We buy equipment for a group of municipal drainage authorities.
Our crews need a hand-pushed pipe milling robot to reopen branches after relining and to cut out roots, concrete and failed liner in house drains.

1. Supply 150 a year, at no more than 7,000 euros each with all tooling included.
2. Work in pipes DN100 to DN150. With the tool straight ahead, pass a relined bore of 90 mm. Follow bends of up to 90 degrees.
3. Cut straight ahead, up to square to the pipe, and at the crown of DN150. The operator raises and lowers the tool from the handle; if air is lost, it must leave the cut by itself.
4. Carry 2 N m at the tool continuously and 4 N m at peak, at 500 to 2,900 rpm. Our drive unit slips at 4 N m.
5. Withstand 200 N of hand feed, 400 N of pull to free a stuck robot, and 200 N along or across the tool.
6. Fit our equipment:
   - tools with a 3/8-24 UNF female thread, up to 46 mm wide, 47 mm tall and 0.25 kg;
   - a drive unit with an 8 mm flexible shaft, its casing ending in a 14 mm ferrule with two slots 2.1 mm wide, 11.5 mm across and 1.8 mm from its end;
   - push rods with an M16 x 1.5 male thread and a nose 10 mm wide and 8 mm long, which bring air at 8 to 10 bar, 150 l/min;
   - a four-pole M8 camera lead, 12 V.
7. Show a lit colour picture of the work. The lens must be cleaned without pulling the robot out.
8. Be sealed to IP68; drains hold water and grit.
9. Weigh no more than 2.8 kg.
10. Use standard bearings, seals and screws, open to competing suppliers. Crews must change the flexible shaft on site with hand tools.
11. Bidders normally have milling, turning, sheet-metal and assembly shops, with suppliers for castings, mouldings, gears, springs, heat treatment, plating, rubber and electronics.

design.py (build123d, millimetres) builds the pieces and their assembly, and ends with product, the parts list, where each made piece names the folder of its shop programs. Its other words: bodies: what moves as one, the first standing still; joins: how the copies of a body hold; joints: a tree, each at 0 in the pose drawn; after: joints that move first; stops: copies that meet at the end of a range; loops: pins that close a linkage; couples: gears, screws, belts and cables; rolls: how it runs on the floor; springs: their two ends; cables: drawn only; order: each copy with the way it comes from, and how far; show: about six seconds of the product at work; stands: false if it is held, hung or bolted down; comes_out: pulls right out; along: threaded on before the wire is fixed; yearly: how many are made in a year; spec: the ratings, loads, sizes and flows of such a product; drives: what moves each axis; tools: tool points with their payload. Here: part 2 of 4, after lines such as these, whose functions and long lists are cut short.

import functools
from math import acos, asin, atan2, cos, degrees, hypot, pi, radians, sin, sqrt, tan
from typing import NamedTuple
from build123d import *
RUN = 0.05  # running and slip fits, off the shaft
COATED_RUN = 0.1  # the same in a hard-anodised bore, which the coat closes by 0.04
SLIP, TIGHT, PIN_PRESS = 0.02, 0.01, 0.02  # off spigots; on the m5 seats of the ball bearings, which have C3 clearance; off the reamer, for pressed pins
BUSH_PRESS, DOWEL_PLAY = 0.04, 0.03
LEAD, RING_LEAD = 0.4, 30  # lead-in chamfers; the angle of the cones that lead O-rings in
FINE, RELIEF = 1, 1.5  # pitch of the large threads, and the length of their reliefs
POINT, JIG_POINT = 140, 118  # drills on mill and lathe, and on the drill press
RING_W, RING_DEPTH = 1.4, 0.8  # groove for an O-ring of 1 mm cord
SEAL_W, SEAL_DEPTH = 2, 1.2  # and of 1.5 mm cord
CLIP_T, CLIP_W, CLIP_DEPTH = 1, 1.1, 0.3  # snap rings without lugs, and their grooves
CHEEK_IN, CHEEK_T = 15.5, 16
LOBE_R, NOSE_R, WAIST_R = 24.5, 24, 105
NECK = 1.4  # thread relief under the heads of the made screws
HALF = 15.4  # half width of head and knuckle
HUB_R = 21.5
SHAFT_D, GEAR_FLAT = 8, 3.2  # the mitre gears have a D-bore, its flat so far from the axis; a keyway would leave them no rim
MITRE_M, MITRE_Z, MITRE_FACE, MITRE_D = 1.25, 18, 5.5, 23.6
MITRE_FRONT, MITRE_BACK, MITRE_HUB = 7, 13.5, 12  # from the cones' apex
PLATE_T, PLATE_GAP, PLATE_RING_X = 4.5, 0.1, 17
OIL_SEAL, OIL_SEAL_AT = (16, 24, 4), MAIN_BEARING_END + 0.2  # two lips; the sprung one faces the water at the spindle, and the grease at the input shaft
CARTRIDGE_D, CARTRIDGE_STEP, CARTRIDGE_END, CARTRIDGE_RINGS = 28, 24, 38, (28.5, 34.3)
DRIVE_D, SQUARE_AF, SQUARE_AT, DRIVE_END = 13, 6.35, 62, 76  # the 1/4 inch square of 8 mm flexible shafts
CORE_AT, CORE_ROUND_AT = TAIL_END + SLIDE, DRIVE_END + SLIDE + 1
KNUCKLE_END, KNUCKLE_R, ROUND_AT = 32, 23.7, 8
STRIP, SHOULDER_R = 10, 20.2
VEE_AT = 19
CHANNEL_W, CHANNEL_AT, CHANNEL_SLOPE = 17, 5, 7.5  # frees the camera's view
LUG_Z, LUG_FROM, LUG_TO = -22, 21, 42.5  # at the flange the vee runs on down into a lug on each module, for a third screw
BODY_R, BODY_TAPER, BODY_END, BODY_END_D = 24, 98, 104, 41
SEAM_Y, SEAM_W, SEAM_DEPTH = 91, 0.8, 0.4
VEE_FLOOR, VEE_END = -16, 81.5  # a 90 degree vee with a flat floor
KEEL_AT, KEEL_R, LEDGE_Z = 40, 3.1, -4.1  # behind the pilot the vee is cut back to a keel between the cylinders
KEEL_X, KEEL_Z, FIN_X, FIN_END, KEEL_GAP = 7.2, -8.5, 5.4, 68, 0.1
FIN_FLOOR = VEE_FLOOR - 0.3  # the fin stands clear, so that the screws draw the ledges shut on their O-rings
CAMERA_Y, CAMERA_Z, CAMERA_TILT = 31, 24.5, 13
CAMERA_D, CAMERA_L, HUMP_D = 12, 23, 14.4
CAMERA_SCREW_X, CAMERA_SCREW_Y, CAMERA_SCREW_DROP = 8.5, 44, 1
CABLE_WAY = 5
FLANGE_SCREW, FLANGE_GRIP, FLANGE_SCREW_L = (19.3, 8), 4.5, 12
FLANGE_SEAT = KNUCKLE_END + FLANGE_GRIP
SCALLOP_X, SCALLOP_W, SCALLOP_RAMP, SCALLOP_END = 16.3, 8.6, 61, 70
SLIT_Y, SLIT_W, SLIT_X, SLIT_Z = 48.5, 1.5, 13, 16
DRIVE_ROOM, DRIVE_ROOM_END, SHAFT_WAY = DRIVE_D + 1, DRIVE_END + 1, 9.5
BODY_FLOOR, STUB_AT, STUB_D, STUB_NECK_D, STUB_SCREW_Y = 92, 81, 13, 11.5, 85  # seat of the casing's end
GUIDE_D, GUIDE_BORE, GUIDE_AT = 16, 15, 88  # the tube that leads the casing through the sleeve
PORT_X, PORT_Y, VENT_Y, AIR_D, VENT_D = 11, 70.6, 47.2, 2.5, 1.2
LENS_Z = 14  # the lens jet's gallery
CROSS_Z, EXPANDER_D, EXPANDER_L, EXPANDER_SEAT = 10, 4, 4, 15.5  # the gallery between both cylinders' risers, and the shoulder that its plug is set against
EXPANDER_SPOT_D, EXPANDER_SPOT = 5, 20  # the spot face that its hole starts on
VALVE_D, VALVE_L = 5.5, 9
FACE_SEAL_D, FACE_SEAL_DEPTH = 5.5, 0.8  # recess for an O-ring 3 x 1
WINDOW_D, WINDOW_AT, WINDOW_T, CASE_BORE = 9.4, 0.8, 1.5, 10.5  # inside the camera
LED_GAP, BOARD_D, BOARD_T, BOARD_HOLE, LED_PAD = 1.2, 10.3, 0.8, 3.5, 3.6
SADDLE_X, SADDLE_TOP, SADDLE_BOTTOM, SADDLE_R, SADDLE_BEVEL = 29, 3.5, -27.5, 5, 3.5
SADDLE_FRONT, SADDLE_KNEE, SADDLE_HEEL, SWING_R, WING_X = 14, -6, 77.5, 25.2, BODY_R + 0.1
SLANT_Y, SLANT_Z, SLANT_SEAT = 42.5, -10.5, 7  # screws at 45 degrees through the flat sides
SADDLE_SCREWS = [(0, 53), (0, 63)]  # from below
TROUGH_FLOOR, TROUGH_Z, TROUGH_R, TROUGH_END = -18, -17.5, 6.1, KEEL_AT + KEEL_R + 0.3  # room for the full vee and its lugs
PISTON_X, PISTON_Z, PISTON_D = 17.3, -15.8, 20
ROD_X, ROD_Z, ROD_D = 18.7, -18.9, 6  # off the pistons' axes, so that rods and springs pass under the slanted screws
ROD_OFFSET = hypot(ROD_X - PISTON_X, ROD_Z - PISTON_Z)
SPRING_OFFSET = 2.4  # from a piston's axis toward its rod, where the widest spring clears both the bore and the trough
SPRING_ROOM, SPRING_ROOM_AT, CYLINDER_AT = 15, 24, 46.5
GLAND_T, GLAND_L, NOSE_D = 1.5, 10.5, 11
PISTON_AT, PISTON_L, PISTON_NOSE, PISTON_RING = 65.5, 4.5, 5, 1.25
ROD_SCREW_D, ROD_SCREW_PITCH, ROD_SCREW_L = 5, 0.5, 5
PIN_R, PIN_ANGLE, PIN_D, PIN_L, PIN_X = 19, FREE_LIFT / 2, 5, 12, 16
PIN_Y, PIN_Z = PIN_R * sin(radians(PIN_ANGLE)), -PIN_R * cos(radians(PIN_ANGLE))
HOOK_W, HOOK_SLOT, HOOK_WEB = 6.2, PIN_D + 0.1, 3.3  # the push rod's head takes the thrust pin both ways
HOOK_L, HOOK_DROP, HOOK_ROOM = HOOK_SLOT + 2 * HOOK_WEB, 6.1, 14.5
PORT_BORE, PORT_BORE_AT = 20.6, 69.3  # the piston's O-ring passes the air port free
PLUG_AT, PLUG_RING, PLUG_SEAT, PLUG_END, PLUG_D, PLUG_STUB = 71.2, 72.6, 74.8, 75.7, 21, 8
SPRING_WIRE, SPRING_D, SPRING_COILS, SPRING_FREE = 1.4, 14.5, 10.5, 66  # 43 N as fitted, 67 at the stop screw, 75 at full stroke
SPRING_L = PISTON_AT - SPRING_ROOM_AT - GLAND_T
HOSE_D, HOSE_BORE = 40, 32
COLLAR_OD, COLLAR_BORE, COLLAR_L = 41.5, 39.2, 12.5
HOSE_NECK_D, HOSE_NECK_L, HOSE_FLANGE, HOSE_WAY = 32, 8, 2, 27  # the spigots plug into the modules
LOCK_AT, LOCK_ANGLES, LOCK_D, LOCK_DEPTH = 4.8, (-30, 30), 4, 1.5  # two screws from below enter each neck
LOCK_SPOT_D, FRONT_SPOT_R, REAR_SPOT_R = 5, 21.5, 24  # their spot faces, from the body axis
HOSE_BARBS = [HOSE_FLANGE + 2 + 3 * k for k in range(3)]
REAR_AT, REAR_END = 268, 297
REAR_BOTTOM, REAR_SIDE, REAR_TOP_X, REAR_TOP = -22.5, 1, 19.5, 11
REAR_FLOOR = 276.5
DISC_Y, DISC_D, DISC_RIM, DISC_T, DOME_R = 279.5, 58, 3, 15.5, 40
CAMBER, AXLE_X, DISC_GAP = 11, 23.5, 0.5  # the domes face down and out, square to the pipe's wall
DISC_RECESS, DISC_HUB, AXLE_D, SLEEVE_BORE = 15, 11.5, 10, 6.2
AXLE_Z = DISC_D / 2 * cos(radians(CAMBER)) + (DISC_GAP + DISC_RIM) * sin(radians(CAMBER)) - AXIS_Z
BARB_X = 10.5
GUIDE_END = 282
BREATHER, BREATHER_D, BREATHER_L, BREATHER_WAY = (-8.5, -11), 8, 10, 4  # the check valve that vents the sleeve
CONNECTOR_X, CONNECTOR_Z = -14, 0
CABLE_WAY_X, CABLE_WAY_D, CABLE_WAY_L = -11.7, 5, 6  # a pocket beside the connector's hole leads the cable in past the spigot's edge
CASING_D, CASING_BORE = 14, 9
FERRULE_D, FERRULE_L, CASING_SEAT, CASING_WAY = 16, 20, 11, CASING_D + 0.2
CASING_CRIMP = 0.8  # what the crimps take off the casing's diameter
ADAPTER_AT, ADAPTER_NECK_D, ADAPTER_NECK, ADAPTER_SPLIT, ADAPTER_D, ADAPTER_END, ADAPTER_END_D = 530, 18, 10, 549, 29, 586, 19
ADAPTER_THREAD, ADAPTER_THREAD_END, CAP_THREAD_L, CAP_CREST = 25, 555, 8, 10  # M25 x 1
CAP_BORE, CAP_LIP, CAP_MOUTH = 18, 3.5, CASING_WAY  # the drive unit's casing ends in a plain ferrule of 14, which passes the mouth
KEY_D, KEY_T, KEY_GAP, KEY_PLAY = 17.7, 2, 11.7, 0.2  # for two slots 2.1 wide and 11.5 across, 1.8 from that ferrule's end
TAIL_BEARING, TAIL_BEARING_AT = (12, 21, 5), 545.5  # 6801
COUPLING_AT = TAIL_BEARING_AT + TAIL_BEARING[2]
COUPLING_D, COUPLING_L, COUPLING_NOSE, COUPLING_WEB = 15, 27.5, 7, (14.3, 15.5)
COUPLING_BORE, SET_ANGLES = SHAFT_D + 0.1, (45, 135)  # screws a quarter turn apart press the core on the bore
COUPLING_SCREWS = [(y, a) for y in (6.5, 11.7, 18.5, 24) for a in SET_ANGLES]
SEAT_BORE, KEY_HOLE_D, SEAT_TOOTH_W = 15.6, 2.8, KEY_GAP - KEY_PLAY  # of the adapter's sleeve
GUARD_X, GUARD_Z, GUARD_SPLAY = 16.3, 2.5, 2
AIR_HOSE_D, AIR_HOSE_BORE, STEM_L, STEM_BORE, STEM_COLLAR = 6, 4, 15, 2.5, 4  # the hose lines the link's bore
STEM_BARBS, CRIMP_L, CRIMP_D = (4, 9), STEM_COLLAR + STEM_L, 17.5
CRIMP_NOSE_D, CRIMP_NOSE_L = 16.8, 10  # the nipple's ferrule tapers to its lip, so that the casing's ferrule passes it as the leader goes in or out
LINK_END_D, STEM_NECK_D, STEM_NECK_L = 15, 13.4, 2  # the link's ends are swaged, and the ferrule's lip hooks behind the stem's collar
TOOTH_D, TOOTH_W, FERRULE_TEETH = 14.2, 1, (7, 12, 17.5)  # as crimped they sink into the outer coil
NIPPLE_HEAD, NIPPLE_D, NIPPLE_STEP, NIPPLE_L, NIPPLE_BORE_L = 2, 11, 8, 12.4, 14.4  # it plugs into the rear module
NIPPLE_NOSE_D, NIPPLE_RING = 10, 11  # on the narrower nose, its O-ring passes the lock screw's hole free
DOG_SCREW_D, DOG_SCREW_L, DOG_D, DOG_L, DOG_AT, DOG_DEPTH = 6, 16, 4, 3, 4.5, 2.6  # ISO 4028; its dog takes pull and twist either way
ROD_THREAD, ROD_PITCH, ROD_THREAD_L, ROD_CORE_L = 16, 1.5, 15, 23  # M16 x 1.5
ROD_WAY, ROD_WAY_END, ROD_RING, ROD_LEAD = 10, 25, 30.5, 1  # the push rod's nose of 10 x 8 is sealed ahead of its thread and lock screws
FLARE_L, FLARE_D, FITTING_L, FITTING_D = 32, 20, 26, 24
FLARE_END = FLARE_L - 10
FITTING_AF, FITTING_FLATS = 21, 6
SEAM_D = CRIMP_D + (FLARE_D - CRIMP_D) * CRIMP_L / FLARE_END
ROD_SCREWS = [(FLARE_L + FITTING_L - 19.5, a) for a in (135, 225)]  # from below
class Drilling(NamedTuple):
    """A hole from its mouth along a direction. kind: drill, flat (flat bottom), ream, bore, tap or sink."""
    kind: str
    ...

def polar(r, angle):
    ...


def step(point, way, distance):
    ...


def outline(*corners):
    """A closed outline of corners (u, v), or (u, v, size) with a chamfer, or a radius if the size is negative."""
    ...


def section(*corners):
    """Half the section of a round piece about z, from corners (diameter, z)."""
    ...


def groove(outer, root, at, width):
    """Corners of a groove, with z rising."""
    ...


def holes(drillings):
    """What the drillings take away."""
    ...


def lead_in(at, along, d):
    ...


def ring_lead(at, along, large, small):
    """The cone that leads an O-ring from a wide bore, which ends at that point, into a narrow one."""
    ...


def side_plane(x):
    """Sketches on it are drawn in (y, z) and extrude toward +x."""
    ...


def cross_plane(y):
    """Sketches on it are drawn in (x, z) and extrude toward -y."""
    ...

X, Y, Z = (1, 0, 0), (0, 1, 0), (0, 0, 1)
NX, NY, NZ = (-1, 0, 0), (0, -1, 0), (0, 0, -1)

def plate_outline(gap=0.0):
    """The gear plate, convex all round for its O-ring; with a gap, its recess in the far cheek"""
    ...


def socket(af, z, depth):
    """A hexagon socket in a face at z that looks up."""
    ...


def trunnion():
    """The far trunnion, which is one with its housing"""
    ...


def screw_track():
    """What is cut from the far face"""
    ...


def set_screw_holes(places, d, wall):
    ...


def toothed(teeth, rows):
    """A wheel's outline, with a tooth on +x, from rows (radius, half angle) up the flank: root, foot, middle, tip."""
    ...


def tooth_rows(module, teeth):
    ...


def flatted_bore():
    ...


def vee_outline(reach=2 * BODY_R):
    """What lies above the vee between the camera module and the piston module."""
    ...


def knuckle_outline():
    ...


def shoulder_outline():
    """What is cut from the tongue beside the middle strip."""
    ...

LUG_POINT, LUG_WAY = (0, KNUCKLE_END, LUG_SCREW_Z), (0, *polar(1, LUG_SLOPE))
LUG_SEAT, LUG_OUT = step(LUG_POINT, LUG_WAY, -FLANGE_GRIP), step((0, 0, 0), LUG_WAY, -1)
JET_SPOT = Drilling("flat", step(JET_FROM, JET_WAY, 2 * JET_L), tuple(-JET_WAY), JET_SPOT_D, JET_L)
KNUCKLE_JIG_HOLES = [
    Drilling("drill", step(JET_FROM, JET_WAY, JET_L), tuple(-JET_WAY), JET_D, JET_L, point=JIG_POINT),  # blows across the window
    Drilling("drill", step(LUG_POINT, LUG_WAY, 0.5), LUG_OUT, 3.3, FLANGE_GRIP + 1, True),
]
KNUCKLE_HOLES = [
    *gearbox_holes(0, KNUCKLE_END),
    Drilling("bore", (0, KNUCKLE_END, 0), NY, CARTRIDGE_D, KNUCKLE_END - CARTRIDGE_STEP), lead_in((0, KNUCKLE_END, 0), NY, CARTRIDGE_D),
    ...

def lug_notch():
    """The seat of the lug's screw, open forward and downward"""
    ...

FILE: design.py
def make_knuckle():
    """The fixed tongue between the cheeks, with a round flange toward the camera module."""
    with BuildPart() as knuckle:
        extrude(side_plane(-BODY_R) * knuckle_outline(), 2 * BODY_R, dir=X)
        with BuildSketch(cross_plane(KNUCKLE_END)):
            Rectangle(4 * BODY_R, 2 * BODY_R, align=(Align.CENTER, Align.MIN))
            Circle(KNUCKLE_R, mode=Mode.SUBTRACT)
        extrude(amount=KNUCKLE_END - ROUND_AT, mode=Mode.SUBTRACT)
        with BuildSketch(cross_plane(KNUCKLE_END)):
            Rectangle(4 * BODY_R, 2 * BODY_R, align=(Align.CENTER, Align.MAX))
            add(flange_outline(), mode=Mode.SUBTRACT)
        extrude(amount=KNUCKLE_END - VEE_AT, mode=Mode.SUBTRACT)
        for s in (1, -1):
            with BuildSketch(side_plane(s * HALF)):  # room for the cheeks
                Circle(LOBE_R + 0.5)
            extrude(amount=s * CHEEK_T, mode=Mode.SUBTRACT)
            extrude(side_plane(s * STRIP) * shoulder_outline(), CHEEK_T, dir=(s, 0, 0), mode=Mode.SUBTRACT)
        with BuildSketch(Plane((0, CHANNEL_AT, HUB_R), x_dir=X, z_dir=(0, *polar(1, 90 - CHANNEL_SLOPE)))):
            Rectangle(CHANNEL_W, 2 * KNUCKLE_END)
        extrude(amount=CHEEK_T, mode=Mode.SUBTRACT)
        extrude(lug_notch(), KNUCKLE_END - VEE_AT, dir=LUG_OUT, mode=Mode.SUBTRACT)
        add(trunnion())
        add([screw_track(), *holes([*KNUCKLE_HOLES, JET_SPOT, *KNUCKLE_JIG_HOLES])], mode=Mode.SUBTRACT)
    return knuckle.part


def flange_outline():
    with BuildSketch() as sketch:
        Circle(KNUCKLE_R)
        add(vee_outline(), mode=Mode.INTERSECT)
    return sketch.face()


# ---------------------------------------------------------------- Camera module and piston module

CAMERA_WAY = (0, *polar(1, -CAMERA_TILT))
CAMERA_FRONT = (0, CAMERA_Y, CAMERA_Z)
SLANT_WAYS = {s: (-s * sqrt(0.5), 0, sqrt(0.5)) for s in (1, -1)}
SLANT_GRIP = (SADDLE_X - BODY_R - SLANT_Z) * sqrt(0.5)  # from the flat side to the vee
CAMERA_SCREW_Z = CAMERA_Z - (CAMERA_SCREW_Y - CAMERA_Y) * tan(radians(CAMERA_TILT)) - CAMERA_SCREW_DROP
CAMERA_MODULE_HOLES = [
    Drilling("ream", step(CAMERA_FRONT, CAMERA_WAY, -2), CAMERA_WAY, CAMERA_D, CAMERA_L + 2 - 0.6),
    Drilling("drill", step(CAMERA_FRONT, CAMERA_WAY, CAMERA_L), CAMERA_WAY, CABLE_WAY, (BODY_FLOOR - CAMERA_Y) / CAMERA_WAY[1] - CAMERA_L + 1, True),
    Drilling("flat", (BODY_R, CAMERA_SCREW_Y, CAMERA_SCREW_Z), NX, 5, BODY_R - CAMERA_SCREW_X),
    Drilling("tap", (CAMERA_SCREW_X, CAMERA_SCREW_Y, CAMERA_SCREW_Z), NX, 3, CAMERA_SCREW_X - 4, True),
    *[Drilling("drill", (s * FLANGE_SCREW[0], KNUCKLE_END, FLANGE_SCREW[1]), Y, 3.3, FLANGE_GRIP, True) for s in (1, -1)],
    *[Drilling("tap", (x, y, VEE_FLOOR), Z, 4, 6.2) for x, y in SADDLE_SCREWS],
    *[Drilling("flat", (s * (KEEL_X + 0.7 * KEEL_R), VEE_END - 0.7 * KEEL_R, -BODY_R), Z, 2 * KEEL_R, BODY_R + LEDGE_Z) for s in (1, -1)],  # free the piston module's corners
    # air: barb, gallery, and a riser to each cylinder's port, with a plugged gallery between them; gallery and relief cartridge to the lens jet
    Drilling("tap", (PORT_X, BODY_FLOOR, 0), NY, 3, 4.5),
    Drilling("flat", (-BODY_R, PORT_Y, CROSS_Z), X, EXPANDER_SPOT_D, BODY_R - EXPANDER_SPOT),
    Drilling("flat", (-EXPANDER_SPOT, PORT_Y, CROSS_Z), X, EXPANDER_D, EXPANDER_SPOT - EXPANDER_SEAT),
    Drilling("ream", (PORT_X, KNUCKLE_END, LENS_Z), Y, VALVE_D - PIN_PRESS, VALVE_L + FACE_SEAL_DEPTH),
    # the springs' rooms breathe into the dry sleeve: a riser and a gallery on each side lead behind the cartridge, to the drive sleeve's room
    *[h for s in (1, -1) for h in (
        Drilling("drill", (s * PORT_X, VENT_Y, LEDGE_Z), Z, AIR_D, 0.5 - LEDGE_Z), Drilling("drill", (s * PORT_X, CARTRIDGE_END, 0), Y, AIR_D, VENT_Y - CARTRIDGE_END + 1))],
]


def lock_holes(y, mouth):
    """From below, for the screws that enter a hose spigot's neck; mouth is their spot faces' distance from the body axis"""
    ways = [polar(1, 90 + a) for a in LOCK_ANGLES]
    return [Drilling("tap", (-mouth * x, y, -mouth * z), (x, 0, z), LOCK_D, mouth - HOSE_NECK_D / 2 + 2, True) for x, z in ways]


def lock_spots(locks):
    """Their spot faces"""
    return [Drilling("flat", step(h.at, h.along, -LOCK_D), h.along, LOCK_SPOT_D, LOCK_D) for h in locks]


FRONT_LOCKS = lock_holes(BODY_END - LOCK_AT, FRONT_SPOT_R)
CAMERA_JIG_HOLES = [
    *[Drilling("tap", step((s * SADDLE_X, SLANT_Y, SLANT_Z), way, SLANT_GRIP), way, 3, 4.8, point=JIG_POINT) for s, way in SLANT_WAYS.items()],
    Drilling("tap", step(LUG_POINT, LUG_WAY, -0.5), LUG_WAY, 3, FLANGE_SCREW_L - FLANGE_GRIP + 1.3, point=JIG_POINT),
    Drilling("drill", (PORT_X, KNUCKLE_END + FACE_SEAL_DEPTH + VALVE_L, LENS_Z), Y, AIR_D, PORT_Y - KNUCKLE_END - VALVE_L, point=JIG_POINT),
    Drilling("drill", (PORT_X, BODY_FLOOR, 0), NY, AIR_D, BODY_FLOOR - PORT_Y + 0.5, point=JIG_POINT),
    *[Drilling("drill", (x, PORT_Y, LEDGE_Z), Z, AIR_D, top - LEDGE_Z + 0.5, point=JIG_POINT) for x, top in ((PORT_X, LENS_Z), (-PORT_X, CROSS_Z + 1))],
    Drilling("drill", (-EXPANDER_SEAT, PORT_Y, CROSS_Z), X, AIR_D, EXPANDER_SEAT + PORT_X, point=JIG_POINT),
    Drilling("drill", (-PORT_X - 1, BODY_FLOOR + 0.5, 0), (1, -3.5, 0), AIR_D, 22.5, True),  # from the sleeve to the drive sleeve's room
    Drilling("tap", (0, STUB_SCREW_Y, -BODY_R), Z, 4, BODY_R - STUB_D / 2 + 2, True),
    *FRONT_LOCKS,
]


def body_bore_corners():
    """From the rear: O-ring and socket for the hose spigot, seats of the guide tube and the casing's end, way of the shaft, room for the drive sleeve, pilot"""
    seal, guide, stub = HOSE_NECK_D + 2 * SEAL_DEPTH, GUIDE_D - 0.2, STUB_D + 0.1
    return [(seal + 2 * LEAD, BODY_END), (seal, BODY_END - LEAD), (seal, BODY_END - SEAL_W), (HOSE_NECK_D, BODY_END - SEAL_W), (HOSE_NECK_D, BODY_FLOOR),
            (guide, BODY_FLOOR, LEAD), (guide, GUIDE_AT), (stub, GUIDE_AT, 0.8),
            (stub, STUB_AT), (SHAFT_WAY, STUB_AT), (SHAFT_WAY, DRIVE_ROOM_END), (DRIVE_ROOM, DRIVE_ROOM_END), (DRIVE_ROOM, CARTRIDGE_END),
            (CARTRIDGE_D, CARTRIDGE_END), (CARTRIDGE_D, KNUCKLE_END + LEAD), (CARTRIDGE_D + 2 * LEAD, KNUCKLE_END)]


ALONG = Plane((0, 0, 0), x_dir=X, z_dir=Y)  # turns a round piece's z onto the body axis


def body_corners():
    """The outside, from the seam to the rear."""
    return [*groove(2 * BODY_R, 2 * (BODY_R - SEAM_DEPTH), SEAM_Y, SEAM_W), (2 * BODY_R, BODY_TAPER), (BODY_END_D, BODY_END)]


@functools.cache
def camera_module_skin():
    with BuildPart() as skin:
        revolve(ALONG * section((0, KNUCKLE_END), (2 * BODY_R, KNUCKLE_END), *body_corners(), (0, BODY_END)), Axis.Y)
        with BuildSketch(Plane(step(CAMERA_FRONT, CAMERA_WAY, -5), x_dir=X, z_dir=CAMERA_WAY)):
            Circle(HUMP_D / 2)
        extrude(amount=2 * CAMERA_L)
        split(bisect_by=cross_plane(KNUCKLE_END), keep=Keep.BOTTOM)
    return skin.part


def scallop_outline():
    with BuildSketch() as sketch:
        with Locations((FLANGE_SEAT, FLANGE_SCREW[1])):
            RectangleRounded(SCALLOP_END + 2 - FLANGE_SEAT, SCALLOP_W, 1.55, align=(Align.MIN, Align.CENTER))
    return sketch.face()


def scallop(side):
    """Room for a flange screw and its key; it runs out in a ramp."""
    ramp = [(SCALLOP_X, KNUCKLE_END), (SCALLOP_X, SCALLOP_RAMP), (BODY_R, SCALLOP_END), (BODY_R, KNUCKLE_END)]
    with BuildPart() as room:
        extrude(side_plane(0) * scallop_outline(), BODY_R, both=True)
        extrude(outline(*[(side * x, y) for x, y in ramp]), BODY_R, dir=Z, mode=Mode.INTERSECT)
    return room.part


def beside_keel(half, *end):
    """What is cut from below on one side of the keel or its fin"""
    return outline((half, KEEL_AT, -KEEL_R), (BODY_R, KEEL_AT), (BODY_R, VEE_END), *end)


def make_camera_module():
    with BuildPart() as module:
        add(camera_module_skin())
        with BuildSketch(cross_plane(VEE_END)):
            Rectangle(3 * BODY_R, 3 * BODY_R)
            add(vee_outline(), mode=Mode.SUBTRACT)
        extrude(amount=VEE_END, mode=Mode.SUBTRACT)
        with BuildSketch(Plane.XY.offset(VEE_FLOOR)):  # behind the lug
            with Locations((0, LUG_TO)):
                Rectangle(BODY_R, VEE_END - LUG_TO, align=(Align.CENTER, Align.MIN))
        extrude(amount=-BODY_R, mode=Mode.SUBTRACT)
        for top, waste in ((LEDGE_Z, beside_keel(KEEL_X, (KEEL_X, VEE_END))), (KEEL_Z, beside_keel(FIN_X, (0, VEE_END), (0, FIN_END), (FIN_X, FIN_END)))):
            for half in (waste, waste.mirror(Plane.YZ)):
                extrude(Plane.XY.offset(top) * half, BODY_R, dir=NZ, mode=Mode.SUBTRACT)
        revolve(ALONG * section((0, KNUCKLE_END), (0, BODY_END), *body_bore_corners()), Axis.Y, mode=Mode.SUBTRACT)
        add([scallop(1), scallop(-1)], mode=Mode.SUBTRACT)
        with BuildSketch(Plane.XY.offset(SLIT_Z)):
            with Locations((SLIT_X - SLIT_W / 2 + BODY_R / 2, SLIT_Y)):
                SlotOverall(BODY_R, SLIT_W)
        extrude(amount=BODY_R, mode=Mode.SUBTRACT)
        add(holes(CAMERA_MODULE_HOLES + lock_spots(FRONT_LOCKS) + CAMERA_JIG_HOLES), mode=Mode.SUBTRACT)
    return module.part


CASE_L = CAMERA_L - 0.7  # the insert seats, not the case


def make_camera_case():
    """z from its front, away from the tool. Its inside is"""
    with BuildPart() as case:
        revolve(section((WINDOW_D, 0), (CAMERA_D - RUN, 0, LEAD), (CAMERA_D - RUN, CASE_L, 0.3), (CASE_BORE, CASE_L), (CASE_BORE, WINDOW_AT), (WINDOW_D, WINDOW_AT)), Axis.Z)
    return case.part


BOARD_AT = WINDOW_AT + WINDOW_T + LED_GAP + BOARD_T  # the board's back
INSERT_L = CAMERA_L - BOARD_AT
INSERT_BORE, INSERT_WAY, INSERT_FLOOR, INSERT_SEAL_D = 8.8, 4, INSERT_L - 3.5, 8.2  # the last for an O-ring 6 x 1


def make_camera_insert():
    """Holds the board against its stand-off, cools board and camera, and closes the case round its plug"""
    d = CASE_BORE - RUN
    with BuildPart() as insert:
        revolve(section((INSERT_BORE, 0), (d, 0, 0.3), (d, INSERT_L, 0.3), (INSERT_SEAL_D, INSERT_L), (INSERT_SEAL_D, INSERT_L - FACE_SEAL_DEPTH),
                        (INSERT_WAY, INSERT_L - FACE_SEAL_DEPTH), (INSERT_WAY, INSERT_FLOOR), (INSERT_BORE, INSERT_FLOOR)), Axis.Z)
    return insert.part


def make_window_ring():
    """Stands between the window and the board's rim"""
    with BuildPart() as ring:
        revolve(section((WINDOW_D, 0), (CASE_BORE - RUN, 0), (CASE_BORE - RUN, LED_GAP), (WINDOW_D, LED_GAP)), Axis.Z)
    return ring.part


def make_led_board():
    with BuildPart() as board:
        Cylinder(BOARD_D / 2, BOARD_T, align=(Align.CENTER, Align.CENTER, Align.MIN))
        Hole(BOARD_HOLE / 2)
    return board.part


CYLINDERS, RODS = [(s * PISTON_X, PISTON_Z) for s in (1, -1)], [(s * ROD_X, ROD_Z) for s in (1, -1)]
SPRINGS = [step((x, 0, z), (u - x, 0, v - z), SPRING_OFFSET)[::2] for (x, z), (u, v) in zip(CYLINDERS, RODS)]
PORTS = [(s * PORT_X, y, d) for y, d in ((PORT_Y, AIR_D), (VENT_Y, VENT_D)) for s in (1, -1)]
SADDLE_SEAT, WIPER_AT, HOOK_END = SADDLE_BOTTOM + 6.5, SPRING_ROOM_AT - SEAL_W, PIN_Y + HOOK_L / 2
CYLINDER_BORES = [(PISTON_D, CYLINDER_AT), (PORT_BORE, PORT_BORE_AT), (PLUG_D, PLUG_SEAT)]
CYLINDER_LEADS = [(PLUG_SEAT, PLUG_D, PORT_BORE), (PORT_BORE_AT, PORT_BORE, PISTON_D)]
PISTON_MODULE_HOLES = [
    *[Drilling("bore", (x, VEE_END, z), NY, d, VEE_END - floor) for x, z in CYLINDERS for d, floor in CYLINDER_BORES],
    *[Drilling("ream", (x, CYLINDER_AT, z), NY, SPRING_ROOM, CYLINDER_AT - SPRING_ROOM_AT - 0.6) for x, z in SPRINGS],
    *[h for x, z in RODS for h in (
        Drilling("flat", (x, SPRING_ROOM_AT, z), NY, ROD_D + 2 * SEAL_DEPTH + 0.1, SEAL_W),
        Drilling("drill", (x, WIPER_AT, z), NY, ROD_D + 0.3, WIPER_AT - SADDLE_FRONT, True),
        Drilling("flat", (x, SADDLE_FRONT, z), Y, HOOK_ROOM, HOOK_END + 0.4 - SADDLE_FRONT))],
    *[h for s, way in SLANT_WAYS.items() for h in (
        Drilling("flat", step((s * SADDLE_X, SLANT_Y, SLANT_Z), way, -4), way, 6.5, SLANT_SEAT + 4),
        Drilling("drill", step((s * SADDLE_X, SLANT_Y, SLANT_Z), way, SLANT_SEAT), way, 3.4, SLANT_GRIP - SLANT_SEAT, True))],
    *[h for x, y in SADDLE_SCREWS for h in (
        Drilling("flat", (x, y, SADDLE_BOTTOM), Z, 7.4, SADDLE_SEAT - SADDLE_BOTTOM), Drilling("drill", (x, y, SADDLE_SEAT), Z, 4.4, FIN_FLOOR - SADDLE_SEAT, True))],
    *[h for x, y, d in PORTS for h in (
        Drilling("flat", (x, y, LEDGE_Z), NZ, FACE_SEAL_D, FACE_SEAL_DEPTH), Drilling("drill", (x, y, LEDGE_Z), NZ, d, 5.5, True))],
]


def symmetric(*half):
    return outline(*half, *[(-c[0], *c[1:]) for c in half[::-1]])


def saddle_section():
    keel, fin, step_z = KEEL_X + KEEL_GAP, FIN_X + KEEL_GAP, KEEL_Z - KEEL_GAP
    return symmetric((SADDLE_X, SADDLE_BOTTOM, -SADDLE_R), (SADDLE_X, SADDLE_TOP, SADDLE_BEVEL), (WING_X, SADDLE_TOP), (WING_X, WING_X - BODY_R),
                     (BODY_R + LEDGE_Z, LEDGE_Z), (keel, LEDGE_Z), (keel, step_z), (fin, step_z), (fin, FIN_FLOOR))


def trough_section():
    with BuildSketch() as sketch:
        add(symmetric((BODY_R + TROUGH_FLOOR, TROUGH_FLOOR), (BODY_R + LEDGE_Z, LEDGE_Z)))
        with Locations((0, TROUGH_Z)):
            Circle(TROUGH_R)
    return sketch.face()


def saddle_outline():
    with BuildSketch() as sketch:
        add(outline((SADDLE_FRONT, SADDLE_BOTTOM), (SADDLE_HEEL, SADDLE_BOTTOM), (VEE_END, SADDLE_KNEE), (VEE_END, SADDLE_TOP), (SADDLE_FRONT, SADDLE_TOP)))
        Circle(SWING_R, mode=Mode.SUBTRACT)
    return sketch.face()


def make_piston_module():
    with BuildPart() as module:
        extrude(cross_plane(VEE_END) * saddle_section(), VEE_END, dir=NY)
        extrude(side_plane(0) * saddle_outline(), SADDLE_X + 1, both=True, mode=Mode.INTERSECT)
        extrude(cross_plane(TROUGH_END) * trough_section(), TROUGH_END, dir=NY, mode=Mode.SUBTRACT)
        add(holes(PISTON_MODULE_HOLES), mode=Mode.SUBTRACT)
        add([ring_lead((x, y, z), NY, large, small) for x, z in CYLINDERS for y, large, small in CYLINDER_LEADS], mode=Mode.SUBTRACT)
        with BuildSketch(cross_plane(PLUG_END)):  # for the snap rings
            with Locations(*CYLINDERS):
                Circle(PLUG_D / 2 + CLIP_DEPTH)
        extrude(amount=-CLIP_W, mode=Mode.SUBTRACT)
    return module.part


ROD_SHOULDER = PISTON_AT - PISTON_NOSE
PISTON_HOLE = Drilling("tap", (ROD_OFFSET, 0, -PISTON_NOSE), Z, ROD_SCREW_D, ROD_SCREW_L + 1, fine=ROD_SCREW_PITCH)


def piston_corners():
    d = PISTON_D - COATED_RUN
    return [(d, 0, LEAD), *groove(d, PISTON_D - 2 * SEAL_DEPTH - 0.1, PISTON_RING, SEAL_W), (d, PISTON_L, LEAD), (0, PISTON_L)]


def make_piston():
    """z from the spring's seat, rearward; that face meets the cylinder's floor at full stroke"""
    with BuildPart() as piston:
        revolve(section((0, 0), *piston_corners()), Axis.Z)
        with BuildSketch():
            with Locations((SPRING_OFFSET, 0)):
                Circle(NOSE_D / 2)
        extrude(amount=-PISTON_NOSE)
        add(holes([PISTON_HOLE]), mode=Mode.SUBTRACT)
    return piston.part


def rod_corners():
    end = ROD_SHOULDER + ROD_SCREW_L
    return [(ROD_D, HOOK_END), (ROD_D, ROD_SHOULDER, 0.3), *groove(ROD_SCREW_D, ROD_SCREW_D - 0.7, ROD_SHOULDER, NECK)[1:], (ROD_SCREW_D, end, 0.3), (0, end)]


def hook_slot():
    """Open at the top, with room for the thrust pin at the lowest of its arc"""
    floor = ROD_Z + PIN_R + 0.2
    with BuildSketch() as sketch:
        with Locations((floor - HOOK_W / 2, PIN_Y)):
            SlotCenterToCenter(HOOK_W, HOOK_SLOT)
    return sketch.face()


def make_push_rod():
    """z along the body and y downward. It is screwed home in its piston, turned back until the slot is upright, and locked"""
    with BuildPart() as rod:
        revolve(section((0, HOOK_END), *rod_corners()), Axis.Z)
        with BuildSketch(Plane.XY.offset(HOOK_END)):
            with Locations((0, -HOOK_W / 2)):
                Rectangle(HOOK_W, HOOK_W / 2 + HOOK_DROP, align=(Align.CENTER, Align.MIN))
        extrude(amount=-HOOK_L)
        extrude(side_plane(0) * hook_slot(), HOOK_W, both=True, mode=Mode.SUBTRACT)
    return rod.part


GLAND_MOUTH = (ROD_OFFSET - SPRING_OFFSET, 0, 0)
GLAND_HOLES = [Drilling("ream", GLAND_MOUTH, Z, ROD_D + RUN, GLAND_L, True), lead_in(GLAND_MOUTH, Z, ROD_D + RUN)]


def gland_corners():
    d = SPRING_ROOM - COATED_RUN
    return [(0, 0), (d, 0, 0.6), (d, GLAND_T), (NOSE_D, GLAND_T), (NOSE_D, GLAND_L, LEAD), (0, GLAND_L)]


def make_rod_gland():
    """Centres the spring, which keeps it seated; its bore, off the axis toward +x, guides the push rod, and its face shuts in the rod's seal"""
    with BuildPart() as gland:
        revolve(section(*gland_corners()), Axis.Z)
        add(holes(GLAND_HOLES), mode=Mode.SUBTRACT)
    return gland.part


def make_cylinder_plug():
    """Its rim lies between a cone and a snap ring, and its stub is the piston's rear stop"""
    d, rim, stub = PORT_BORE - COATED_RUN, PLUG_D - COATED_RUN, PISTON_AT + PISTON_L
    with BuildPart() as plug:
        revolve(section((0, stub), (PLUG_STUB, stub), (PLUG_STUB, PLUG_AT), (d, PLUG_AT, LEAD), *groove(d, PORT_BORE - 2 * RING_DEPTH, PLUG_RING, RING_W),
                        (d, PLUG_SEAT), (rim, PLUG_SEAT), (rim, PLUG_END), (0, PLUG_END)), Axis.Z)
    return plug.part


def make_return_spring():
    with BuildPart() as spring:
        revolve(section((SPRING_D - 2 * SPRING_WIRE, 0), (SPRING_D, 0), (SPRING_D, SPRING_L), (SPRING_D - 2 * SPRING_WIRE, SPRING_L)), Axis.Z)
    return spring.part


# ---------------------------------------------------------------- Sleeve, rear module and tail

SPIGOT_HOLES = [Drilling("flat", (*polar(HOSE_NECK_D / 2, a), -LOCK_AT), (*polar(-1, a), 0), LOCK_D + RUN, LOCK_DEPTH) for a in LOCK_ANGLES]


def make_hose_spigot():
    """Crimped into the sleeve on the bench, and plugged into its module; z from the module's face toward the sleeve, x downward"""
    root, crest, neck = HOSE_BORE - 0.4, HOSE_BORE + 1, HOSE_NECK_D - RUN
    barbs = [c for z in HOSE_BARBS for c in ((root, z), (crest, z), (crest, z + 0.4), (root, z + 2))]
    with BuildPart() as spigot:
        revolve(section((HOSE_WAY, -HOSE_NECK_L), (neck, -HOSE_NECK_L, 0.3), (neck, 0), (HOSE_D - 1, 0), (HOSE_D - 1, HOSE_FLANGE),
                        (root, HOSE_FLANGE), *barbs, (root, COLLAR_L + 0.5), (HOSE_WAY, COLLAR_L + 0.5, LEAD)), Axis.Z)
        add(holes(SPIGOT_HOLES), mode=Mode.SUBTRACT)
    return spigot.part


def make_collar():
    """As crimped on the sleeve."""
    with BuildPart() as collar:
        revolve(section((COLLAR_BORE, 0), (COLLAR_OD, 0, LEAD), (COLLAR_OD, COLLAR_L, LEAD), (COLLAR_BORE, COLLAR_L, LEAD)), Axis.Z)
    return collar.part


GUARD_FOOT = (GUARD_X, REAR_END - 0.5, GUARD_Z)
GUARD_WAY = (*polar(1, 90 - GUARD_SPLAY), 0)
GUARD_IN = step((0, 0, 0), GUARD_WAY, -1)
AXLES = [((s * AXLE_X, DISC_Y, AXLE_Z), (s * cos(radians(CAMBER)), 0, -sin(radians(CAMBER)))) for s in (1, -1)]
REAR_X, REAR_FOOT_X = (AXLE_X + (z - AXLE_Z) * tan(radians(CAMBER)) for z in (REAR_SIDE, REAR_BOTTOM))
CASING_SCREWS = [(0, REAR_END - 3.5), (0, REAR_END - 8.5)]  # from below

REAR_HOLES = [
    Drilling("bore", (0, REAR_AT, 0), Y, HOSE_NECK_D, REAR_FLOOR - REAR_AT),
    Drilling("flat", (0, REAR_AT, 0), Y, HOSE_NECK_D + 2 * SEAL_DEPTH, SEAL_W), lead_in((0, REAR_AT, 0), Y, HOSE_NECK_D + 2 * SEAL_DEPTH),
    Drilling("drill", (0, REAR_FLOOR, 0), Y, CASING_WAY, REAR_END - REAR_FLOOR, True),
    Drilling("flat", (0, REAR_FLOOR, 0), Y, GUIDE_D + 0.2, GUIDE_END + 0.5 - REAR_FLOOR), lead_in((0, REAR_FLOOR, 0), Y, GUIDE_D + 0.2),
    Drilling("tap", (BARB_X, REAR_FLOOR, GUARD_Z), Y, 3, 4),
    Drilling("drill", (BARB_X, REAR_FLOOR, GUARD_Z), Y, AIR_D, 7.5),  # opens into the nipple's bore, ahead of its O-ring
    Drilling("flat", (0, REAR_END, 0), NY, FERRULE_D, CASING_SEAT),
    Drilling("flat", (0, REAR_END - CASING_SEAT, 0), NY, CASING_D + 2 * RING_DEPTH - 0.1, RING_W),  # for the O-ring on the casing
    Drilling("drill", (CONNECTOR_X, REAR_END, CONNECTOR_Z), NY, 7, REAR_END - REAR_FLOOR + 0.3),
    Drilling("tap", (CONNECTOR_X, REAR_END, CONNECTOR_Z), NY, 8, 8, fine=FINE),
    Drilling("flat", (CABLE_WAY_X, REAR_FLOOR, CONNECTOR_Z), Y, CABLE_WAY_D, CABLE_WAY_L),
    Drilling("ream", (BREATHER[0], REAR_END, BREATHER[1]), NY, BREATHER_D - PIN_PRESS, BREATHER_L),
    Drilling("drill", (BREATHER[0], REAR_END - BREATHER_L, BREATHER[1]), NY, BREATHER_WAY, REAR_END - BREATHER_L - REAR_FLOOR, True),
    Drilling("flat", step(GUARD_FOOT, GUARD_WAY, 2), GUARD_IN, LINK_END_D + 0.5, 2),
    Drilling("bore", GUARD_FOOT, GUARD_IN, NIPPLE_D, NIPPLE_STEP), lead_in(GUARD_FOOT, GUARD_IN, NIPPLE_D),
    Drilling("ream", GUARD_FOOT, GUARD_IN, NIPPLE_NOSE_D, NIPPLE_BORE_L),
]
REAR_LOCKS = lock_holes(REAR_AT + LOCK_AT, REAR_SPOT_R)
DOG_POINT, NIPPLE_LEAD = (step(GUARD_FOOT, GUARD_IN, depth) for depth in (DOG_AT, NIPPLE_STEP))
REAR_JIG_HOLES = [
    *REAR_LOCKS,
    Drilling("tap", (*DOG_POINT[:2], REAR_BOTTOM), Z, DOG_SCREW_D, GUARD_Z - REAR_BOTTOM - 2, True),
    *[Drilling("tap", at, step((0, 0, 0), way, -1), 6, 8.2, point=JIG_POINT) for at, way in AXLES],
    *[Drilling("tap", (x, y, REAR_BOTTOM), Z, 4, -REAR_BOTTOM - 5, True) for x, y in CASING_SCREWS],
]


@functools.cache
def rear_skin():
    """A box for the axles, under a blend from the round collar to the square back."""
    r, foot = BODY_END_D / 2, REAR_X - LEAD
    side = degrees(asin(REAR_SIDE / r))
    front = [(polar(r, a)[0], REAR_AT, polar(r, a)[1]) for a in (side, 40, 80, 90, 100, 140, 180 - side)]
    rear = [(x, REAR_END, z) for x, z in ((foot, REAR_SIDE), (REAR_TOP_X, REAR_TOP), (-REAR_TOP_X, REAR_TOP), (-foot, REAR_SIDE))]
    collar = Wire([*[Edge.make_three_point_arc(*front[k:k + 3]) for k in (0, 2, 4)], Edge.make_line(front[-1], front[0])])
    with BuildPart() as skin:
        extrude(cross_plane(REAR_END) * outline((-REAR_FOOT_X, REAR_BOTTOM), (REAR_FOOT_X, REAR_BOTTOM), (REAR_X, REAR_SIDE), (-REAR_X, REAR_SIDE)), REAR_END - REAR_AT, dir=NY)
        add(Solid.make_loft([collar, Wire.make_polygon(rear)], ruled=True))
    return skin.part


def make_rear_module():
    with BuildPart() as module:
        add(rear_skin())
        add(holes(REAR_HOLES + lock_spots(REAR_LOCKS) + REAR_JIG_HOLES), mode=Mode.SUBTRACT)
        add(ring_lead(NIPPLE_LEAD, GUARD_IN, NIPPLE_D, NIPPLE_NOSE_D), mode=Mode.SUBTRACT)
    return module.part


def make_disc():
    """A domed centraliser wheel; z outward from its flat back."""
    r, recess = DISC_D / 2, DISC_RECESS / 2
    with BuildPart() as disc:
        with BuildSketch(Plane.XZ):
            with BuildLine():
                Polyline((recess, DISC_T), (recess, DISC_HUB), (AXLE_D / 2, DISC_HUB), (AXLE_D / 2, 0), (r - 0.6, 0), (r, 0.6), (r, DISC_RIM))
                RadiusArc((r, DISC_RIM), (recess, DISC_T), -DOME_R)
            make_face()
        revolve(axis=Axis.Z)
    return disc.part


SLEEVE_L, SLEEVE_FLANGE = DISC_GAP + DISC_HUB + 0.2, 1.2


def make_disc_sleeve():
    """The disc turns on it; z outward from the rear module's side"""
    d, top = AXLE_D - COATED_RUN, SLEEVE_L + SLEEVE_FLANGE
    with BuildPart() as sleeve:
        revolve(section((SLEEVE_BORE, 0), (d, 0, LEAD), (d, SLEEVE_L), (DISC_RECESS - 1, SLEEVE_L), (DISC_RECESS - 1, top, 0.3), (SLEEVE_BORE, top)), Axis.Z)
    return sleeve.part


def stem_corners(z, way):
    """From z on: a neck for the ferrule's lip, a knurled collar that takes the link's push and twist, and the barbed stem inside the air hose"""
    root, crest, collar, neck = AIR_HOSE_BORE, AIR_HOSE_BORE + 0.6, LINK_END_D + 0.04, STEM_NECK_L - STEM_COLLAR
    barbs = [c for at in STEM_BARBS for c in ((root, at), (crest, at), (crest, at + 0.4), (root, at + 2))]
    rows = [(STEM_NECK_D, -STEM_COLLAR), (STEM_NECK_D, neck), (collar, neck), (collar, 0), (root, 0), *barbs, (root, STEM_L), (STEM_BORE, STEM_L)]
    return [(d, z + way * (STEM_COLLAR + at)) for d, at in rows]


def tooth_corners():
    """Where a ferrule's three teeth meet the link, from the lip on"""
    return [*[c for at in FERRULE_TEETH for c in groove(LINK_END_D, TOOTH_D, at, TOOTH_W)][:-2], (TOOTH_D, CRIMP_L)]


def ferrule_corners():
    """The bore as crimped, from the link back to the lip"""
    lip, lip_end = STEM_NECK_D + 0.1, STEM_NECK_L - 0.1
    return [(lip, 0), (lip, lip_end), (LINK_END_D, lip_end), *tooth_corners()][::-1]


DOG_HOLE = Drilling("flat", (-NIPPLE_D / 2, 0, -DOG_AT), X, DOG_D + RUN, DOG_DEPTH)


def make_guard_nipple():
    """A spigot with an O-ring, and a seat for the dog of its lock screw; z from its shoulder toward the tail, x upward"""
    d, nose, knee = NIPPLE_D - DOWEL_PLAY, NIPPLE_NOSE_D - RUN, 0.2 - NIPPLE_STEP
    with BuildPart() as nipple:
        revolve(section((STEM_BORE, -NIPPLE_L), (nose, -NIPPLE_L, LEAD), *groove(nose, NIPPLE_NOSE_D - 2 * RING_DEPTH, -NIPPLE_RING, RING_W), (nose, knee), (d, knee, 0.3),
                        (d, 0), (LINK_END_D, 0), (LINK_END_D, NIPPLE_HEAD), *stem_corners(NIPPLE_HEAD, 1)), Axis.Z)
        add(holes([DOG_HOLE]), mode=Mode.SUBTRACT)
    return nipple.part


def make_nipple_ferrule():
    """As crimped on the nipple's collar and the push link."""
    with BuildPart() as ferrule:
        revolve(section((CRIMP_NOSE_D, 0), (CRIMP_D, CRIMP_NOSE_L), (CRIMP_D, CRIMP_L, LEAD), *ferrule_corners()), Axis.Z)
    return ferrule.part


def make_rod_ferrule():
    """The start of the flare, as crimped on the push link and the rod coupling's collar; z from the end of the link's free length."""
    with BuildPart() as ferrule:
        revolve(section((SEAM_D, CRIMP_L), (CRIMP_D, 0, LEAD), *[(d, CRIMP_L - z) for d, z in ferrule_corners()]), Axis.Z)
    return ferrule.part


ROD_SCREW_HOLES = set_screw_holes(ROD_SCREWS, FITTING_D, 5)


def make_rod_coupling():
    """z as for its ferrule."""
    end, core = FLARE_L + FITTING_L, ROD_THREAD - ROD_PITCH
    mouth, seal = ROD_WAY + 2 * ROD_LEAD * tan(radians(RING_LEAD)), groove(ROD_WAY, ROD_WAY + 2 * SEAL_DEPTH, ROD_RING, SEAL_W)
    with BuildPart() as coupling:
        revolve(section(*stem_corners(CRIMP_L, -1)[::-1], (SEAM_D, CRIMP_L), (FLARE_D, FLARE_END), (FLARE_D, FLARE_L - 2), (FITTING_D, FLARE_L + 3),
                        (FITTING_D, end - 8, -12), (FLARE_D - 1, end), (ROD_THREAD, end), (ROD_THREAD, end - ROD_THREAD_L), (core, end - ROD_THREAD_L), (core, end - ROD_CORE_L),
                        (mouth, end - ROD_CORE_L), (ROD_WAY, end - ROD_CORE_L - ROD_LEAD), *seal[::-1], (ROD_WAY, ROD_WAY_END), (STEM_BORE, ROD_WAY_END)), Axis.Z)
        with BuildSketch(Plane.XY.offset(FLARE_L - 2)):  # two flats for a spanner
            Circle(FITTING_D)
            Rectangle(FITTING_AF, 2 * FITTING_D, mode=Mode.SUBTRACT)
        extrude(amount=FITTING_FLATS, mode=Mode.SUBTRACT)
        add(holes(ROD_SCREW_HOLES), mode=Mode.SUBTRACT)
    return coupling.part


def make_casing_ferrule():
    """As crimped on the casing, which runs on through it; it shuts in the casing's O-ring, and two set screws bear on it"""
    d, crimped = FERRULE_D - 0.1, CASING_SEAT + 1
    with BuildPart() as ferrule:
        revolve(section((CASING_WAY, 0), (d, 0), (d, CASING_SEAT), (d - 0.9, crimped), (d - 0.9, FERRULE_L),
                        (CASING_D - CASING_CRIMP, FERRULE_L), (CASING_D - CASING_CRIMP, crimped), (CASING_WAY, CASING_SEAT)), Axis.Z)
    return ferrule.part


ADAPTER_GRIP, ADAPTER_ROOT = ADAPTER_NECK + 2, ADAPTER_THREAD - 1.4
CAP_SHOULDER = ADAPTER_END - CAP_LIP
CAP_RING_AT, SEAT_END = CAP_SHOULDER + 1, CAP_SHOULDER - KEY_T - KEY_PLAY
SEAT_TOOTH_END = CAP_SHOULDER - KEY_PLAY


def make_adapter_housing():
    """Crimped on the leader's casing; the thread's relief holds the cap's O-ring; z along the body."""
    seat, nook = TAIL_BEARING[1] - TIGHT, ADAPTER_AT + ADAPTER_GRIP + 1
    with BuildPart() as housing:
        revolve(section((CASING_D - CASING_CRIMP, ADAPTER_AT, LEAD), (ADAPTER_NECK_D, ADAPTER_AT, 0.8), (ADAPTER_NECK_D, ADAPTER_AT + ADAPTER_NECK), (ADAPTER_D - 2, ADAPTER_SPLIT - 2), (ADAPTER_D - 1.4, ADAPTER_SPLIT),
                        *groove(ADAPTER_THREAD, ADAPTER_ROOT, ADAPTER_SPLIT, RELIEF)[1:], (ADAPTER_THREAD, ADAPTER_THREAD_END, 0.6), (seat, ADAPTER_THREAD_END, LEAD),
                        (seat, TAIL_BEARING_AT), (18.5, TAIL_BEARING_AT), (18.5, nook), (SHAFT_WAY, nook), (SHAFT_WAY, ADAPTER_AT + ADAPTER_GRIP),
                        (CASING_D - CASING_CRIMP, ADAPTER_AT + ADAPTER_GRIP)), Axis.Z)
    return housing.part


KEY_HOLES = [Drilling("drill", (*polar(CAP_BORE / 2, a), COUPLING_AT + z), (*polar(-1, a), 0), KEY_HOLE_D, 3, True) for z, a in COUPLING_SCREWS]


def make_adapter_sleeve():
    """Pressed in behind the tail bearing, which it holds. It stands still round the coupling, and seats the casing key, in whose gap its tooth stands"""
    foot, d = TAIL_BEARING[1] + BUSH_PRESS, CAP_BORE - 0.1
    with BuildPart() as sleeve:
        revolve(section((SEAT_BORE, COUPLING_AT, 1.4), (foot, COUPLING_AT, 0.3), (foot, ADAPTER_THREAD_END), (d, ADAPTER_THREAD_END), (d, SEAT_TOOTH_END, 0.3), (SEAT_BORE, SEAT_TOOTH_END)), Axis.Z)
        with BuildSketch(Plane.XY.offset(SEAT_END)):
            Circle(CAP_BORE)
            Rectangle(SEAT_TOOTH_W, CAP_BORE, align=(Align.CENTER, Align.MAX), mode=Mode.SUBTRACT)
        extrude(amount=KEY_T, mode=Mode.SUBTRACT)
        add(holes(KEY_HOLES), mode=Mode.SUBTRACT)
    return sleeve.part


def casing_key_outline():
    with BuildSketch() as gap:
        Circle(CASING_WAY / 2)
        Rectangle(KEY_D, KEY_D, align=(Align.CENTER, Align.MAX))
        Rectangle(KEY_GAP, 2 * KEY_D, mode=Mode.INTERSECT)
    with BuildSketch() as sketch:
        Circle(KEY_D / 2)
        add(gap.sketch, mode=Mode.SUBTRACT)
    return sketch.face()


def make_casing_key():
    """A horseshoe that is slid into the slots of the drive unit's casing once that has passed the cap. It takes the casing's push, pull and twist"""
    with BuildPart() as key:
        extrude(casing_key_outline(), KEY_T, dir=Z)
    return key.part


def make_adapter_cap():
    """Slides back over the drive unit's casing to bare the coupling's eight screws; screwed home, it shuts in the casing key, and seals on that casing."""
    core, seal, foot = ADAPTER_THREAD - FINE, ADAPTER_ROOT + 2 * RING_DEPTH, ADAPTER_SPLIT + RELIEF
    with BuildPart() as cap:
        revolve(section((seal, ADAPTER_SPLIT, 0.3), (ADAPTER_D - 1.4, ADAPTER_SPLIT), (ADAPTER_D + 1, ADAPTER_SPLIT + CAP_CREST, -25), (ADAPTER_END_D + 1, ADAPTER_END - 4), (ADAPTER_END_D, ADAPTER_END, 0.8),
                        (CAP_MOUTH, ADAPTER_END), *groove(CAP_MOUTH, CASING_D + 2 * RING_DEPTH, CAP_RING_AT, RING_W)[::-1], (CAP_MOUTH, CAP_SHOULDER), (CAP_BORE, CAP_SHOULDER),
                        (CAP_BORE, ADAPTER_SPLIT + 11, LEAD), (core, ADAPTER_SPLIT + 11), (core, ADAPTER_SPLIT + CAP_THREAD_L), (ADAPTER_THREAD, ADAPTER_SPLIT + CAP_THREAD_L),
                        (ADAPTER_THREAD, foot), (seal, foot)), Axis.Z)
    return cap.part


COUPLING_HOLES = set_screw_holes(COUPLING_SCREWS, COUPLING_D, 4)
COUPLING_CLIP = -TAIL_BEARING[2] - CLIP_W


def make_shaft_coupling():
    """Joins the robot's 8 mm flexible shaft to the drive unit's; a web between them keeps water out. z from its shoulder"""
    d, (front, rear) = TAIL_BEARING[0] + TIGHT, COUPLING_WEB
    with BuildPart() as coupling:
        revolve(section((COUPLING_BORE, -COUPLING_NOSE), (d, -COUPLING_NOSE, 0.3), *groove(d, TAIL_BEARING[0] - 2 * CLIP_DEPTH, COUPLING_CLIP, CLIP_W), (d, 0), (COUPLING_D, 0, 0.3),
                        (COUPLING_D, COUPLING_L, LEAD), (COUPLING_BORE, COUPLING_L, LEAD), (COUPLING_BORE, rear), (0, rear), (0, front), (COUPLING_BORE, front)), Axis.Z)
        add(holes(COUPLING_HOLES), mode=Mode.SUBTRACT)
    return coupling.part


# ---------------------------------------------------------------- Bought parts

def turned(*corners):
    with BuildPart() as part:
        revolve(section(*corners), Axis.Z)
    return part.part


def tube(outer, bore, length):
    return turned((bore, 0), (outer, 0), (outer, length), (bore, length))


def socket_screw(corners, af, top, depth):
    with BuildPart() as screw:
        revolve(section(*corners), Axis.Z)
        add(socket(af, top, depth), mode=Mode.SUBTRACT)
    return screw.part


def cap_screw(d, length):
    head, af = {3: (5.5, 2.5), 4: (7, 3)}[d]
    return socket_screw([(0, -length), (d, -length, 0.12 * d), (d, 0), (head, 0), (head, d, 0.1 * d), (0, d)], af, d, 0.55 * d)


def set_screw(d, length, af):
    return socket_screw([(0, -length), (d, -length, min(0.12 * d, 0.6)), (d, 0), (0, 0)], af, 0, 0.45 * length)


def dog_screw():
    d, length = DOG_SCREW_D, DOG_SCREW_L
    return socket_screw([(0, -length), (DOG_D, -length, 0.2), (DOG_D, DOG_L - length), (d, DOG_L + 1 - length), (d, 0), (0, 0)], 3, 0, 3.5)


def sunk_screw():
    return socket_screw([(0, -6), (2.5, -6, 0.25), (2.5, -1.55), (5.6, 0), (0, 0)], 1.5, 0, 1.1)


def button_screw(d, length):
    head, high, af = {3: (5.7, 1.65, 2), 6: (10.5, 3.3, 4)}[d]
    return socket_screw([(0, -length), (d, -length, 0.1 * d), (d, 0), (head, 0), (head, 0.42 * high, -0.2 * d), (0.92 * d, high), (0, high)], af, high, 0.6 * high)


def dowel(d, length):
    return turned((0, 0), (d, 0, 0.1 * d), (d, length, 0.1 * d), (0, length))


def o_ring(bore, cord):
    with BuildPart() as ring:
        Torus((bore + cord) / 2, cord / 2)
    return ring.part


def case_ring():
    """As it lies in the gear plate's groove; it is drawn in (y, z)."""
    path = plate_outline(PLATE_GAP - SEAL_DEPTH / 2).outer_wire()
    with BuildPart() as ring:
        with BuildSketch(Plane(path @ 0, z_dir=path % 0)):
            Circle(0.75)
        sweep(path=path)
    return ring.part


def bearing(sizes):
    """Inner ring, and outer ring with its balls and shields."""
    bore, outer, width = sizes
    split, land = bore + 0.32 * (outer - bore), outer - 0.28 * (outer - bore)
    return (turned((bore, 0, 0.3), (split, 0), (split, width), (bore, width, 0.3)),
            turned((split + 0.4, 0.3), (land, 0.3), (land, 0), (outer, 0, 0.3), (outer, width, 0.3), (land, width), (land, width - 0.3), (split + 0.4, width - 0.3)))


def circlip(bore, outer):
    with BuildPart() as clip:
        revolve(section((bore, 0), (outer, 0), (outer, CLIP_T), (bore, CLIP_T)), Axis.Z, 325)
    return clip.part


def bore_clip(bore):
    return circlip(bore - 2.9, bore + 2 * CLIP_DEPTH)


def lip_seal():
    """Its sprung lip and its hollow face +z; the second lip stands at its back."""
    shaft, outer, width = OIL_SEAL
    lips = [(shaft + 2.6, width - 0.4), (shaft + 1, width - 0.4), (shaft - 0.2, width - 1.2), (shaft + 1.2, 1.2), (shaft - 0.2, 0.3), (shaft + 0.6, 0)]
    return turned((outer, 0), (outer, width), (outer - 2, width), (outer - 2, 1), (shaft + 2.6, 1), *lips)


def mitre_gear():
    """Straight teeth; z from the cones' apex."""
    pitch, lean = MITRE_M * MITRE_Z / 2, sqrt(0.5)
    heel = [(r * lean, 2 * pitch - r * lean, angle / lean) for r, angle in tooth_rows(MITRE_M, MITRE_Z / lean)]  # on the back cone
    (root_r, root_z, _), (tip_r, tip_z, _) = heel[0], heel[-1]
    toe = 1 - MITRE_FACE * lean / pitch
    with BuildPart() as gear:
        loft([Plane.XY.offset(z) * toothed(MITRE_Z, [(r * z / at, angle) for r, at, angle in heel]) for z in (pitch / 2, MITRE_BACK + 1)], ruled=True)
        revolve(section((0, MITRE_FRONT), (2 * (2 * pitch * toe - MITRE_FRONT), MITRE_FRONT), (2 * tip_r * toe + 0.2, tip_z * toe - 0.1), (2 * tip_r + 0.2, tip_z - 0.1), (2 * root_r - 1, root_z + 0.5),
                        (MITRE_HUB, root_z + 0.5), (MITRE_HUB, MITRE_BACK), (0, MITRE_BACK)), Axis.Z, mode=Mode.INTERSECT)
        Cylinder(MITRE_D / 2, 2 * MITRE_BACK + 2, mode=Mode.INTERSECT)
        extrude(flatted_bore(), MITRE_BACK, dir=Z, mode=Mode.SUBTRACT)
    return gear.part


def hexagon_fitting(corners, af, height):
    with BuildPart() as fitting:
        with BuildSketch():
            RegularPolygon(af / 2, 6, major_radius=False)
            Circle(corners[0][0] / 2 + 0.1, mode=Mode.SUBTRACT)
        extrude(amount=height)
        revolve(section(*corners), Axis.Z)
    return fitting.part


BARB_L, CONNECTOR_IN, CAMERA_BODY_D, CAMERA_BODY_L, CAMERA_PLUG_D, CAMERA_PLUG_L = 7.5, 9, 5.5, 12, 3.9, 14


def barb():
    return hexagon_fitting([(1.8, -3), (3, -3), (3, 2.5), (2.6, 2.5), (2.6, 5), (3.2, 5), (2.4, BARB_L), (1.8, BARB_L)], 4.5, 2.5)


def barb_ring():
    """Pushed home over the air tube, it squeezes the tube's wall on the barb's crest."""
    return turned((4.1, 2.5), (4.6, 2.5), (4.6, BARB_L - 0.5), (4.1, BARB_L - 0.5))


def check_valve():
    return turned((0, 1), (BREATHER_WAY + 1, 1), (BREATHER_WAY + 1, 0), (BREATHER_D, 0), (BREATHER_D, BREATHER_L, LEAD), (BREATHER_WAY, BREATHER_L), (BREATHER_WAY, 3), (0, 3))


def connector():
    with BuildPart() as plug:
        revolve(section((0, -CONNECTOR_IN), (5.5, -CONNECTOR_IN), (5.5, -6), (8, -6, 0.5), (8, 10, 0.5), (5.6, 10), (5.6, 3), (0, 3)), Axis.Z)
        with BuildSketch():
            RegularPolygon(5, 6, major_radius=False)
        extrude(amount=2.9)
        with BuildSketch(Plane.XY.offset(3)):
            with Locations((-1.7, 0.5), (1.7, 0.5), (-1.1, -1.4), (1.1, -1.4)):
                Circle(0.5)
        extrude(amount=5)
    return plug.part


def core(start, end):
    """A length of the flexible shaft that a housing keeps straight."""
    return turned((0, start), (SHAFT_D, start, 0.5), (SHAFT_D, end, 0.5), (0, end))


def square_end():
    """The flexible shaft's front end, formed square."""
    with BuildPart() as end:
        add(core(CORE_AT, CASING_FROM))
        with BuildSketch():
            Circle(SHAFT_D)
            Rectangle(SQUARE_AF - 0.1, SQUARE_AF - 0.1, mode=Mode.SUBTRACT)
        extrude(amount=CORE_ROUND_AT, mode=Mode.SUBTRACT)
    return end.part


def casing_end():
    """The casing's swaged stub, with a neck for its set screw."""
    return turned((CASING_BORE, STUB_AT, LEAD), (STUB_D, STUB_AT, LEAD), *groove(STUB_D, STUB_NECK_D, STUB_SCREW_Y - 2.1, 4.2), (STUB_D, BODY_FLOOR), (CASING_D, BODY_FLOOR + 1.5),
                  (CASING_D, CASING_FROM), (CASING_BORE, CASING_FROM))
